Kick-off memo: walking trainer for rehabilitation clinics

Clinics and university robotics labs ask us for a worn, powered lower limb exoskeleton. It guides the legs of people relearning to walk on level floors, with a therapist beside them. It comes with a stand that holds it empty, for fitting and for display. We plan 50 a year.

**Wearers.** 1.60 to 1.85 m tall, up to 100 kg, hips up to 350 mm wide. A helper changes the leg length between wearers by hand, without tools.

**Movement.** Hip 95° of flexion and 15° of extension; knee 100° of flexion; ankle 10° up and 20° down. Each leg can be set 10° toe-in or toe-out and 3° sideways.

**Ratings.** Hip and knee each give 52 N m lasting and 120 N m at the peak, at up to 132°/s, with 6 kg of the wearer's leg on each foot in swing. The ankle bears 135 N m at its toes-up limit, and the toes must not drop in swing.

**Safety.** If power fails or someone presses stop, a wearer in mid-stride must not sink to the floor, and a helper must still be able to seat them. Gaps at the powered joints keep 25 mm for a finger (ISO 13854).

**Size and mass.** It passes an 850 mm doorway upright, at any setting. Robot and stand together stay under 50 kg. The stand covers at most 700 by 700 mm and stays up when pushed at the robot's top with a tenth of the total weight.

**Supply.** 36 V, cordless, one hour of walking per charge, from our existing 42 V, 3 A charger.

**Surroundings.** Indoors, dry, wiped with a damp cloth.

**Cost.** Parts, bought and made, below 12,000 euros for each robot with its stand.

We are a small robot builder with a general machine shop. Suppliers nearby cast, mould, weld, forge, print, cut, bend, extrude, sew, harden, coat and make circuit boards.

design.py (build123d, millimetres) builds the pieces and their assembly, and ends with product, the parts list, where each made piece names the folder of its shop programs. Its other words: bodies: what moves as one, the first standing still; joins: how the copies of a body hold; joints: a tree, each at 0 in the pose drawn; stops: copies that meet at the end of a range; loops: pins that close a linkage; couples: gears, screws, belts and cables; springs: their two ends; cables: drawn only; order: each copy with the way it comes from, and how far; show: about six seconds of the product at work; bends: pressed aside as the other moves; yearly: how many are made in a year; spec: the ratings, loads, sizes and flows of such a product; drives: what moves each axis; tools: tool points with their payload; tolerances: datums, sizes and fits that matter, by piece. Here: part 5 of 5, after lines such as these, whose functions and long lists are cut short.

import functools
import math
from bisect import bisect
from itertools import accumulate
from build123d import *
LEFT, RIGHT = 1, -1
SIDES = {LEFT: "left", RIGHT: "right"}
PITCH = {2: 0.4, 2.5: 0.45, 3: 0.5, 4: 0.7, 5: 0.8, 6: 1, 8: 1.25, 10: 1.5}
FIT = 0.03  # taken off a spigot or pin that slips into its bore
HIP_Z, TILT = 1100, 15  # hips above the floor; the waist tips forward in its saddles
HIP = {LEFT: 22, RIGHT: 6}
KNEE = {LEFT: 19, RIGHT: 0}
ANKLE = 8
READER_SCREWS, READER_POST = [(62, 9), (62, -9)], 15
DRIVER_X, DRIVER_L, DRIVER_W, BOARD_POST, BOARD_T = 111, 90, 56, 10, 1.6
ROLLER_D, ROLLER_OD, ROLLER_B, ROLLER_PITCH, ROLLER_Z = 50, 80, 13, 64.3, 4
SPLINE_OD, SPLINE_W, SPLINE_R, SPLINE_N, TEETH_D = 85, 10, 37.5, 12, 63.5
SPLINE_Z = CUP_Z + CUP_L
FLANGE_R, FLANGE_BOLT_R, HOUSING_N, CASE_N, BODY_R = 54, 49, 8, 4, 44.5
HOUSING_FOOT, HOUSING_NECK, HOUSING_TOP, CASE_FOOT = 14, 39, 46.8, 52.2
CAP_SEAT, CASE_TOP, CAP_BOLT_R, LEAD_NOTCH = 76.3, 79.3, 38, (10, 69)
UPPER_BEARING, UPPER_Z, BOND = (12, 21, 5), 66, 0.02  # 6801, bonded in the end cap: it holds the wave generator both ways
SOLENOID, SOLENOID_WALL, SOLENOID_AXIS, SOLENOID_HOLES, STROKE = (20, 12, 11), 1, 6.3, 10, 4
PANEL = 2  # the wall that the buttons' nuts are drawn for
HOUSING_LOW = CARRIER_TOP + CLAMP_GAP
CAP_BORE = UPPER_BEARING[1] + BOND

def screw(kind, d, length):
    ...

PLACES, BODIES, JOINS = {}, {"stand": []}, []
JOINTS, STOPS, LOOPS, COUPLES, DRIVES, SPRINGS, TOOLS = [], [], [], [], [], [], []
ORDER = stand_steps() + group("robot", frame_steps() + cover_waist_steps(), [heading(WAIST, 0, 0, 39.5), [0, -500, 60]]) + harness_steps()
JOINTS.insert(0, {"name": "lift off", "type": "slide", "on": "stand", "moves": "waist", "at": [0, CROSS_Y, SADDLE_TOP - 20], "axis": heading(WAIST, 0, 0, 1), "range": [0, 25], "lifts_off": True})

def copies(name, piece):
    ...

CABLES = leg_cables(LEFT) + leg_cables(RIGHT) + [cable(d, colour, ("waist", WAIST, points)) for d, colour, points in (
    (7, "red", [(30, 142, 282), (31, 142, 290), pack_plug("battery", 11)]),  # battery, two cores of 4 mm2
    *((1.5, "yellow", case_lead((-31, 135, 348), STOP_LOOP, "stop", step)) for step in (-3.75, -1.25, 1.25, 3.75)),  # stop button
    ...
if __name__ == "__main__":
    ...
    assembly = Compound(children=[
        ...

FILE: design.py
        *copies("Button screw M5x16", screw("ISO7380", 5, 16)),  # Button screw M5x16
        *copies("Button screw M5x20", screw("ISO7380", 5, 20)),  # Button screw M5x20
        *copies("Button screw M5x35", screw("ISO7380", 5, 35)),  # Button screw M5x35
        *copies("Button screw M5x50", screw("ISO7380", 5, 50)),  # Button screw M5x50
        *copies("Button screw M6x16", screw("ISO7380", 6, 16)),  # Button screw M6x16
        *copies("Lean screw M10x10, thread lock", screw("ISO4026", 10, 10)),  # Lean screw M10x10, thread lock
        *copies("Drop stop screw M6x12, thread lock", screw("ISO4026", 6, 12)),  # Drop stop screw M6x12, thread lock
        *copies("Ankle screw M5x40, thread lock", screw("ISO10642", 5, 40)),  # Ankle screw M5x40, thread lock
    ])


def unit(name, material, finish, grams, **more):
    return {"bought": name, "material": material, "finish": finish, "grams": grams, **more}


def thread(male, d, start, end, pitch=None):
    return {"male": male, "d": d, "pitch": pitch or PITCH[d], "from": [0, 0, start], "to": [0, 0, end]}


REDUCER = "strain wave reducer, cup component set 25, 100 to 1, 67 N m"
MOTOR = "frameless torque motor 70 x 10, bore 40, 0.75 N m"
ROLLER = "crossed roller bearing 50 x 80 x 13, split outer ring, 20.9 kN"
ENCODER = "absolute magnetic ring encoder 78 x 64, 17 bit, with read head"
STOP_BUTTON = "emergency stop button 16 mm, 30 mm head, twist release, 2 NC"
POWER_BUTTON = "panel push button 16 mm, latching, flush, 3 A"
SOCKET = "GX aviation connector, 12 mm panel socket, 3 pins, 125 V, 5 A"
BUCKLE = "side-release buckle 38 mm, acetal, black"
BRAKE_SOLENOID = "pull or push solenoid 12 V, 3 W, frame 20 x 12 x 11, stroke 4"
MADE = [
    ("aluminium 7075-T6", "polished aluminium", ["Left hanger", "Right hanger", "Left thigh bar", "Right thigh bar", "Left shank bar", "Right shank bar"]),
    ("aluminium 7075-T6", "aluminium", ["Thigh carrier", "Shank carrier", "Output hub", "Waist yoke", "Back plate"]),
    ("aluminium 6061-T6", "aluminium", ["Gear housing", "Motor case", "Knee motor case", "Brake bracket", "Motor end cap", "Rotor hub", "Bearing clamp ring", "Thigh guide", "Shank guide", "Strap block",
        "Stand block", "Stand cross bar"]),
    ("aluminium 6063-T6", "aluminium", ["Stand post"]),
    ("aluminium 5052-H32", "aluminium", ["Foot plate", "Inner stay"]),
    ("aluminium 6061-T6", "black paint", ["Thigh cuff bracket", "Calf cuff bracket"]),
    ("wear steel 450 HB", "zinc steel", ["Left stirrup", "Right stirrup"]),
    ("alloy steel 42CrMo4", "bright steel", ["Flexspline clamp ring"]),
    ("stainless steel 316", "stainless steel", ["Rotor shaft"]),
    ("alloy steel 42CrMo4", "nickel", ["Hip fork", "Swivel cap"]),
    ("stainless steel 304", "stainless steel", ["Clamp nut", "Shank clamp nut", "Stay pivot", "Ankle spring stud", "Strap bar", "Guard loop"]),
    ("stainless steel 420", "stainless steel", ["Ankle pivot", "Ankle nut plate", "Thigh lock pin", "Shank lock pin", "Brake star", "Brake bolt"]),
    ("stainless spring steel 301", "stainless steel", ["Thigh lock spring", "Shank lock spring"]),
    ("phosphor bronze", "bronze", ["Brake washer"]),
    ("spring steel", "bright steel", ["Left ankle spring", "Right ankle spring"]),
    ("mild steel S235", "light grey paint", ["Stand base"]),
    ("PA12", "#f4f1ec paint", ["Left thigh shell", "Right thigh shell", "Left shank shell", "Right shank shell", "Left thigh cover", "Right thigh cover", "Left shank cover",
        "Right shank cover", "Left inner band cover", "Right inner band cover", "Left outer band cover", "Right outer band cover", "Backpack case",
        "Upper lid", "Lower lid"]),
    ("PA12", "black paint", ["Shoe tray", "Heel cover", "Left ankle cap", "Right ankle cap", "Ankle disc", "Stay sleeve"]),
    ("PA12", "white plastic", ["Battery cradle"]),
    ("PA12", "#ece2b0 plastic", ["Left saddle", "Right saddle"]),
    ("acrylic", "#2fa8d8 plastic", ["Lens"]),
    ("rubber", "black rubber", ["Sole", "Phase grommet", "Cross bar end"]),
    ("foam", "black foam", ["Footbed", "Heel pad", "Pad backing", "Ankle pad", "Sleeve pad", "Thigh cuff liner", "Calf cuff liner", "Battery pad"]),
    ("fabric", "black fabric", ["Left thigh cuff", "Right thigh cuff", "Left calf cuff", "Right calf cuff",
        "Toe strap", "Toe tab", "Instep strap", "Instep tab", "Ankle strap", "Ankle tab", "Left shoulder web", "Right shoulder web",
        "Left shoulder pad", "Right shoulder pad", "Left shoulder tail", "Right shoulder tail", "Left lower strap", "Right lower strap", "Left belt",
        "Right belt"]),
    ("FR4", "green plastic", ["Driver board", "Motor encoder board", "Sole board", "Main board", "Power board"]),
]
BOUGHT = {
    "Circular spline": unit(REDUCER, "cast iron", "bright steel", 210),
    "Flexspline": unit(REDUCER, "alloy steel", "bright steel", 84),
    "Wave generator": unit(REDUCER, "alloy steel", "bright steel", 126),
    "Motor stator": unit(MOTOR, "electrical steel", "dark grey paint", 89.2),
    "Motor windings": unit(MOTOR, "copper", "copper", 102.9),
    "Motor rotor": unit(MOTOR, "steel with magnets", "nickel", 71.6),
    "Roller bearing outer ring": unit(ROLLER, "bearing steel", "bright steel", 156.8),
    "Roller bearing inner ring": unit(ROLLER, "bearing steel", "bright steel", 113.2),
    "Lower bearing outer ring": {"bought": "BEARING 688"},
    "Lower bearing inner ring": {"bought": "BEARING 688"},
    "Upper bearing outer ring": {"bought": "BEARING 6801"},
    "Upper bearing inner ring": {"bought": "BEARING 6801"},
    "Wave washer": unit("wave spring washer for bearing 625, 15.6 x 12.8 x 0.2, 20 N", "spring steel", "bright steel", 0.1, flexible=True),
    "Brake disc spring": unit("ball bearing preload disc spring 39.6 x 25.5 x 0.5, 1.3 high, 110 N", "spring steel", "blackened steel", 2.8, flexible=True),
    "Solenoid frame": unit(BRAKE_SOLENOID, "zinc steel", "zinc steel", 4.52, threads=[{**thread(False, 2, 0, 0), "from": [x, 0, 0], "to": [x, 0, SOLENOID_WALL]} for x in (SOLENOID_HOLES / 2, -SOLENOID_HOLES / 2)]),
    "Solenoid plunger": unit(BRAKE_SOLENOID, "nickel-plated steel", "nickel", 2.15),
    "Solenoid coil": unit(BRAKE_SOLENOID, "copper wire", "black plastic", 5.72),
    "Solenoid spring": unit(BRAKE_SOLENOID, "spring steel", "bright steel", 0.057, flexible=True),
    "Brake pin": unit("slotted spring pin ISO 8752 1.5 x 4, heavy duty, 1.58 kN", "spring steel", "blackened steel", 0.04),
    "Shaft nut, thread lock": {"bought": "ISO4035 M10x0.75"},
    "Key": unit("parallel key DIN6885 A 4 x 4 x 16, steel C45", "steel C45", "bright steel", 1.9),
    "Encoder magnet": unit("diametrically magnetised encoder magnet 8 x 3, neodymium N35H", "neodymium", "nickel", 1.1),
    "Joint O-ring": {"bought": "ORING 58x1.5"},
    "Case O-ring": {"bought": "ORING 85x1.5"},
    "Ankle stop pin": unit("hardened dowel pin 8 m6 x 16, steel, ISO 8734", "hardened steel, 60 HRC", "ground steel", 6.3),
    "Dowel": {"bought": "ISO2338 5x10"},
    "Stop pin": unit("hardened dowel pin 8 m6 x 20, steel, ISO 8734", "hardened steel, 60 HRC", "ground steel", 7.9),
    "Spring post": unit("hardened dowel pin 6 m6 x 32, steel, ISO 8734", "hardened steel, 60 HRC", "ground steel", 7.1),
    "Toe stop pin": unit("hardened dowel pin 5 m6 x 10, steel, ISO 8734", "hardened steel, 60 HRC", "ground steel", 1.5),
    "Lean pin": unit("hardened dowel pin 6 m6 x 45, steel, ISO 8734", "hardened steel, 60 HRC", "ground steel", 10),
    "Loom clip": unit("nylon P-clip 6 mm, 10 wide, M4, black", "PA6", "black plastic", 0.65, flexible=True),
    "Encoder ring": unit(ENCODER, "stainless steel 430", "blackened steel", 26),
    "Encoder reader": unit(ENCODER, "FR4", "green plastic", 6),
    "Limit switch": unit("reflective optical limit switch, two channels, 3.3 V", "PBT", "black plastic", 3),
    "Force sensor": unit("film force sensor 25 mm, 500 N", "PET", "black plastic", 1),
    "Ankle bush": unit("flanged composite bush 20 x 23 x 11.5, flange 30", "mild steel strip with sintered bronze and PTFE lining", "tin-plated steel", 12),
    "Stay bush": unit("flanged composite bush 12 x 14 x 7, flange 20", "mild steel strip with sintered bronze and PTFE lining", "tin-plated steel", 3.4),
    "Ankle washer": unit("plastic washer M20, 20.4 x 30 x 1, thin, nylon", "PA6", "white plastic", 0.4),
    "Stay washer": unit("plastic washer M12, 12.4 x 20 x 1, thin, nylon", "PA6", "white plastic", 0.2),
    "Saddle washer": unit("large or penny washer ISO7093 M6, 18 x 1.6, zinc steel", "mild steel", "zinc steel", 2.8),
    "Saddle sleeve": unit("aluminium round spacer M6 x 10, plain, outside 12", "aluminium", "aluminium", 2.2),
    "Lead bush": unit("nylon snap bushing for a 12 mm hole, 8 mm panel, bore 9.6", "PA6", "black plastic", 0.4, flexible=True),
    "Thigh lever": unit("cam clamping lever M6 x 25, lever 60 mm", "zinc", "chrome", 48, threads=[thread(True, 6, 0, -25)]),
    "Shank lever": unit("cam clamping lever M6 x 25, lever 60 mm, black", "zinc", "black paint", 48, threads=[thread(True, 6, 0, -25)]),
    "Standoff 10": unit("male-female hexagon standoff M3 x 10 + 6, 5.5 across flats, brass", "brass", "brass", 2.2, threads=[thread(True, 3, -0.75, -6), thread(False, 3, BOARD_POST, BOARD_POST - 6)]),
    "Standoff 15": unit("male-female hexagon standoff M3 x 15 + 6, 5.5 across flats, brass", "brass", "brass", 3.3, threads=[thread(True, 3, -0.75, -6), thread(False, 3, READER_POST, READER_POST - 6)]),
    "Spacer 10": unit("aluminium round spacer M4 x 10, plain, outside 8", "aluminium", "aluminium", 1),
    "Spacer 13": unit("aluminium round spacer M4 x 13, plain, outside 8", "aluminium", "aluminium", 1.3),
    "Spacer 28": unit("aluminium round spacer M4 x 28, plain, outside 8", "aluminium", "aluminium", 2.7),
    "Strap sleeve 4": unit("aluminium round spacer M5 x 4, plain, outside 10", "aluminium", "aluminium", 0.6),
    "Strap sleeve 32": unit("aluminium round spacer M5 x 32, plain, outside 10", "aluminium", "aluminium", 4.9),
    "Battery": unit("lithium-ion battery pack 36 V 8 Ah 288 Wh of 21700 power cells, 40 A lasting, 80 A peak, with protection board, fuse, thermistor and keyed XT60 plug", "lithium-ion cells", "#2850a0 plastic", 1550),
    "Stop button body": unit(STOP_BUTTON, "PA6", "black plastic", 5, threads=[thread(True, 16, -9.5, -0.5, 1)]),
    "Stop button head": unit(STOP_BUTTON, "PA6", "red plastic", 6),
    "Stop button nut": unit(STOP_BUTTON, "PA6", "grey plastic", 1.5, threads=[thread(False, 16, -5.9, -PANEL, 1)]),
    "Stop button contacts": unit(STOP_BUTTON, "PA6", "grey plastic", 5),
    "Power button body": unit(POWER_BUTTON, "stainless steel 304", "stainless steel", 13.7, threads=[thread(True, 16, 0, -15, 1)]),
    "Power button cap": unit(POWER_BUTTON, "stainless steel 304", "stainless steel", 2.3),
    "Power button nut": unit(POWER_BUTTON, "nickel brass", "nickel", 2.4, threads=[thread(False, 16, -PANEL, -PANEL - 3, 1)]),
    "Charge socket": unit(SOCKET, "zinc alloy, nickel plated", "nickel", 6.1, threads=[thread(True, 12, 0, 9.5, 1)]),
    "Charge socket nut": unit(SOCKET, "brass, nickel plated", "nickel", 1, threads=[thread(False, 12, PANEL, PANEL + 2, 1)]),
    "Buckle socket": unit(BUCKLE, "pom", "black plastic", 6),
    "Buckle plug": unit(BUCKLE, "pom", "black plastic", 5.5),
    "Ladder lock": unit("ladder lock for 38 mm webbing, acetal, black", "pom", "black plastic", 5),
    "Slot nut": unit("T-slot nut for profile, slot 8, M8, steel", "mild steel", "zinc steel", 12.6, threads=[thread(False, 8, -0.8, -8.4)]),
    "Stand foot": {"bought": "FOOT 30x5"},
    "Insert M3": {"bought": "INSERT M3x6"},
    "Insert M4": {"bought": "INSERT M4x6"},
    "Nut M5": {"bought": "ISO4032 M5"},
    "Nut M6": {"bought": "ISO4032 M6"},
    "Washer M4": {"bought": "ISO7089 M4"},
    "Washer M5": {"bought": "ISO7089 M5", "finish": "blackened steel"},
    "Cap screw M2x4": {"bought": "ISO4762 M2x4", "finish": "blackened steel"},
    "Cap screw M3x12": {"bought": "ISO4762 M3x12", "finish": "blackened steel"},
    "Cap screw M4x12": {"bought": "ISO4762 M4x12", "finish": "blackened steel"},
    "Cap screw M4x16": {"bought": "ISO4762 M4x16", "finish": "blackened steel"},
    "Cap screw M4x20": {"bought": "ISO4762 M4x20", "finish": "blackened steel"},
    "Cap screw M5x16": {"bought": "ISO4762 M5x16", "finish": "blackened steel"},
    "Cap screw M6x25": {"bought": "ISO4762 M6x25", "finish": "blackened steel"},
    "Cap screw M8x35": {"bought": "ISO4762 M8x35", "finish": "blackened steel"},
    "Button screw M2.5x5": {"bought": "ISO7380 M2.5x5"},
    "Button screw M3x6": {"bought": "ISO7380 M3x6"},
    "Button screw M4x6": {"bought": "ISO7380 M4x6"},
    "Button screw M4x12": {"bought": "ISO7380 M4x12", "finish": "blackened steel"},
    "Button screw M4x20": {"bought": "ISO7380 M4x20"},
    "Button screw M3x8": {"bought": "ISO7380 M3x8", "finish": "blackened steel"},
    "Button screw M3x10": {"bought": "ISO7380 M3x10", "finish": "blackened steel"},
    "Button screw M3x16": {"bought": "ISO7380 M3x16", "finish": "blackened steel"},
    "Countersunk screw M3x8": {"bought": "ISO10642 M3x8"},
    "Countersunk screw M4x10": {"bought": "ISO10642 M4x10"},
    "Countersunk screw M4x25": {"bought": "ISO10642 M4x25"},
    "Countersunk screw M4x40": {"bought": "ISO10642 M4x40"},
    "Countersunk screw M6x20": {"bought": "ISO10642 M6x20"},
    "Countersunk screw M8x25": {"bought": "ISO10642 M8x25"},
    "Swivel screw M8x20, thread lock": {"bought": "ISO10642 M8x20"},
    "Cap screw M6x20": {"bought": "ISO4762 M6x20"},
    "Button screw M5x16": {"bought": "ISO7380 M5x16"},
    "Button screw M5x20": {"bought": "ISO7380 M5x20"},
    "Button screw M5x35": {"bought": "ISO7380 M5x35"},
    "Button screw M5x50": {"bought": "ISO7380 M5x50"},
    "Button screw M6x16": {"bought": "ISO7380 M6x16", "finish": "blackened steel"},
    "Lean screw M10x10, thread lock": {"bought": "ISO4026 M10x10"},
    "Drop stop screw M6x12, thread lock": {"bought": "ISO4026 M6x12"},
    "Ankle screw M5x40, thread lock": {"bought": "ISO10642 M5x40"},
}
TOLERANCES = {
    "Gear housing": {"general": "ISO 2768-fH", "datums": [[BODY_R, 0, HOUSING_LOW], [ROLLER_OD / 2, 0, HOUSING_FOOT]],
                     "features": [{"at": [ROLLER_OD / 2, 0, HOUSING_FOOT], "size": "H7", "ra": 0.8}, {"at": [SPLINE_OD / 2, 0, SPLINE_Z + 1], "size": "H7", "position": 0.03}]},
    "Motor case": {"general": "ISO 2768-fH", "datums": [[FLANGE_BOLT_R, 0, HOUSING_TOP], [-SPLINE_OD / 2, 0, CASE_FOOT]],
                   "features": [{"at": [-SPLINE_OD / 2, 0, CASE_FOOT], "size": "H7"}, {"at": [-SPLINE_OD / 2, 0, CAP_SEAT + 1], "size": "H7", "position": 0.03}]},
    "Motor end cap": {"general": "ISO 2768-fH", "datums": [[CAP_BOLT_R, 0, CAP_SEAT], [(SPLINE_OD - FIT) / 2, 0, CAP_SEAT + 1]],
                      "features": [{"at": [(SPLINE_OD - FIT) / 2, 0, CAP_SEAT + 1], "size": "js6"}, {"at": [CAP_BORE / 2, 0, UPPER_Z + 2], "size": "H7", "position": 0.03, "ra": 0.8}]},
}
TOLERANCES["Knee motor case"] = TOLERANCES["Motor case"]
GAIT = [(25, 5, -5), (-5, 10, 10), (-12, 12, -15), (15, 60, 3)]  # hip from the upright, knee and ankle through one stride


def stance(left, right, seconds):
    return {"move": {f"{SIDES[s]} {joint}": angle for s, (hip, knee, ankle) in ((LEFT, left), (RIGHT, right))
                     for joint, angle in (("hip", hip + TILT - HIP[s]), ("knee", knee - KNEE[s]), ("ankle", ankle - ANKLE), ("toe", 0), ("lean", 0))}, "seconds": seconds}


product = {
    "name": "Lower limb rehabilitation exoskeleton",
    "yearly": 50,
    "pieces": {**{name: {"folder": name.lower().replace(" ", "_"), "material": material, "finish": finish} for material, finish, names in MADE for name in names}, **BOUGHT},
    "bodies": BODIES,
    "joins": JOINS,
    "joints": JOINTS,
    "stops": STOPS,
    "loops": LOOPS,
    "couples": COUPLES,
    "drives": DRIVES,
    "tools": TOOLS,
    "springs": SPRINGS,
    "bends": [[f"Left shoulder {end}-1", piece] for end in ("pad", "tail") for piece in ("Left thigh shell-1", "Left thigh cover-1", "Thigh carrier-1")],
    "tolerances": TOLERANCES,
    "cables": CABLES,
    "order": ORDER,
    "show": [{"light": True, "seconds": 0.3}, *(stance(angles, GAIT[k - 2], 0.7) for k, angles in enumerate(GAIT)), stance((0, 5, 5), (65, 80, 5), 1), stance((27, 65, 5), (0, 5, 5), 1.2),
             stance(*((HIP[s] - TILT, KNEE[s], ANKLE) for s in SIDES), 0.8), {"move": {f"{side} knee brake": STROKE for side in SIDES.values()}, "seconds": 0.2}],
    "spec": {
        "grams": 42000,
        "volts": 36,
        "loads": [{"joint": f"left {joint}", "newton_metres": torque} for joint, torque in (("hip", 120), ("knee", 120), ("ankle", 135))],
    },
}
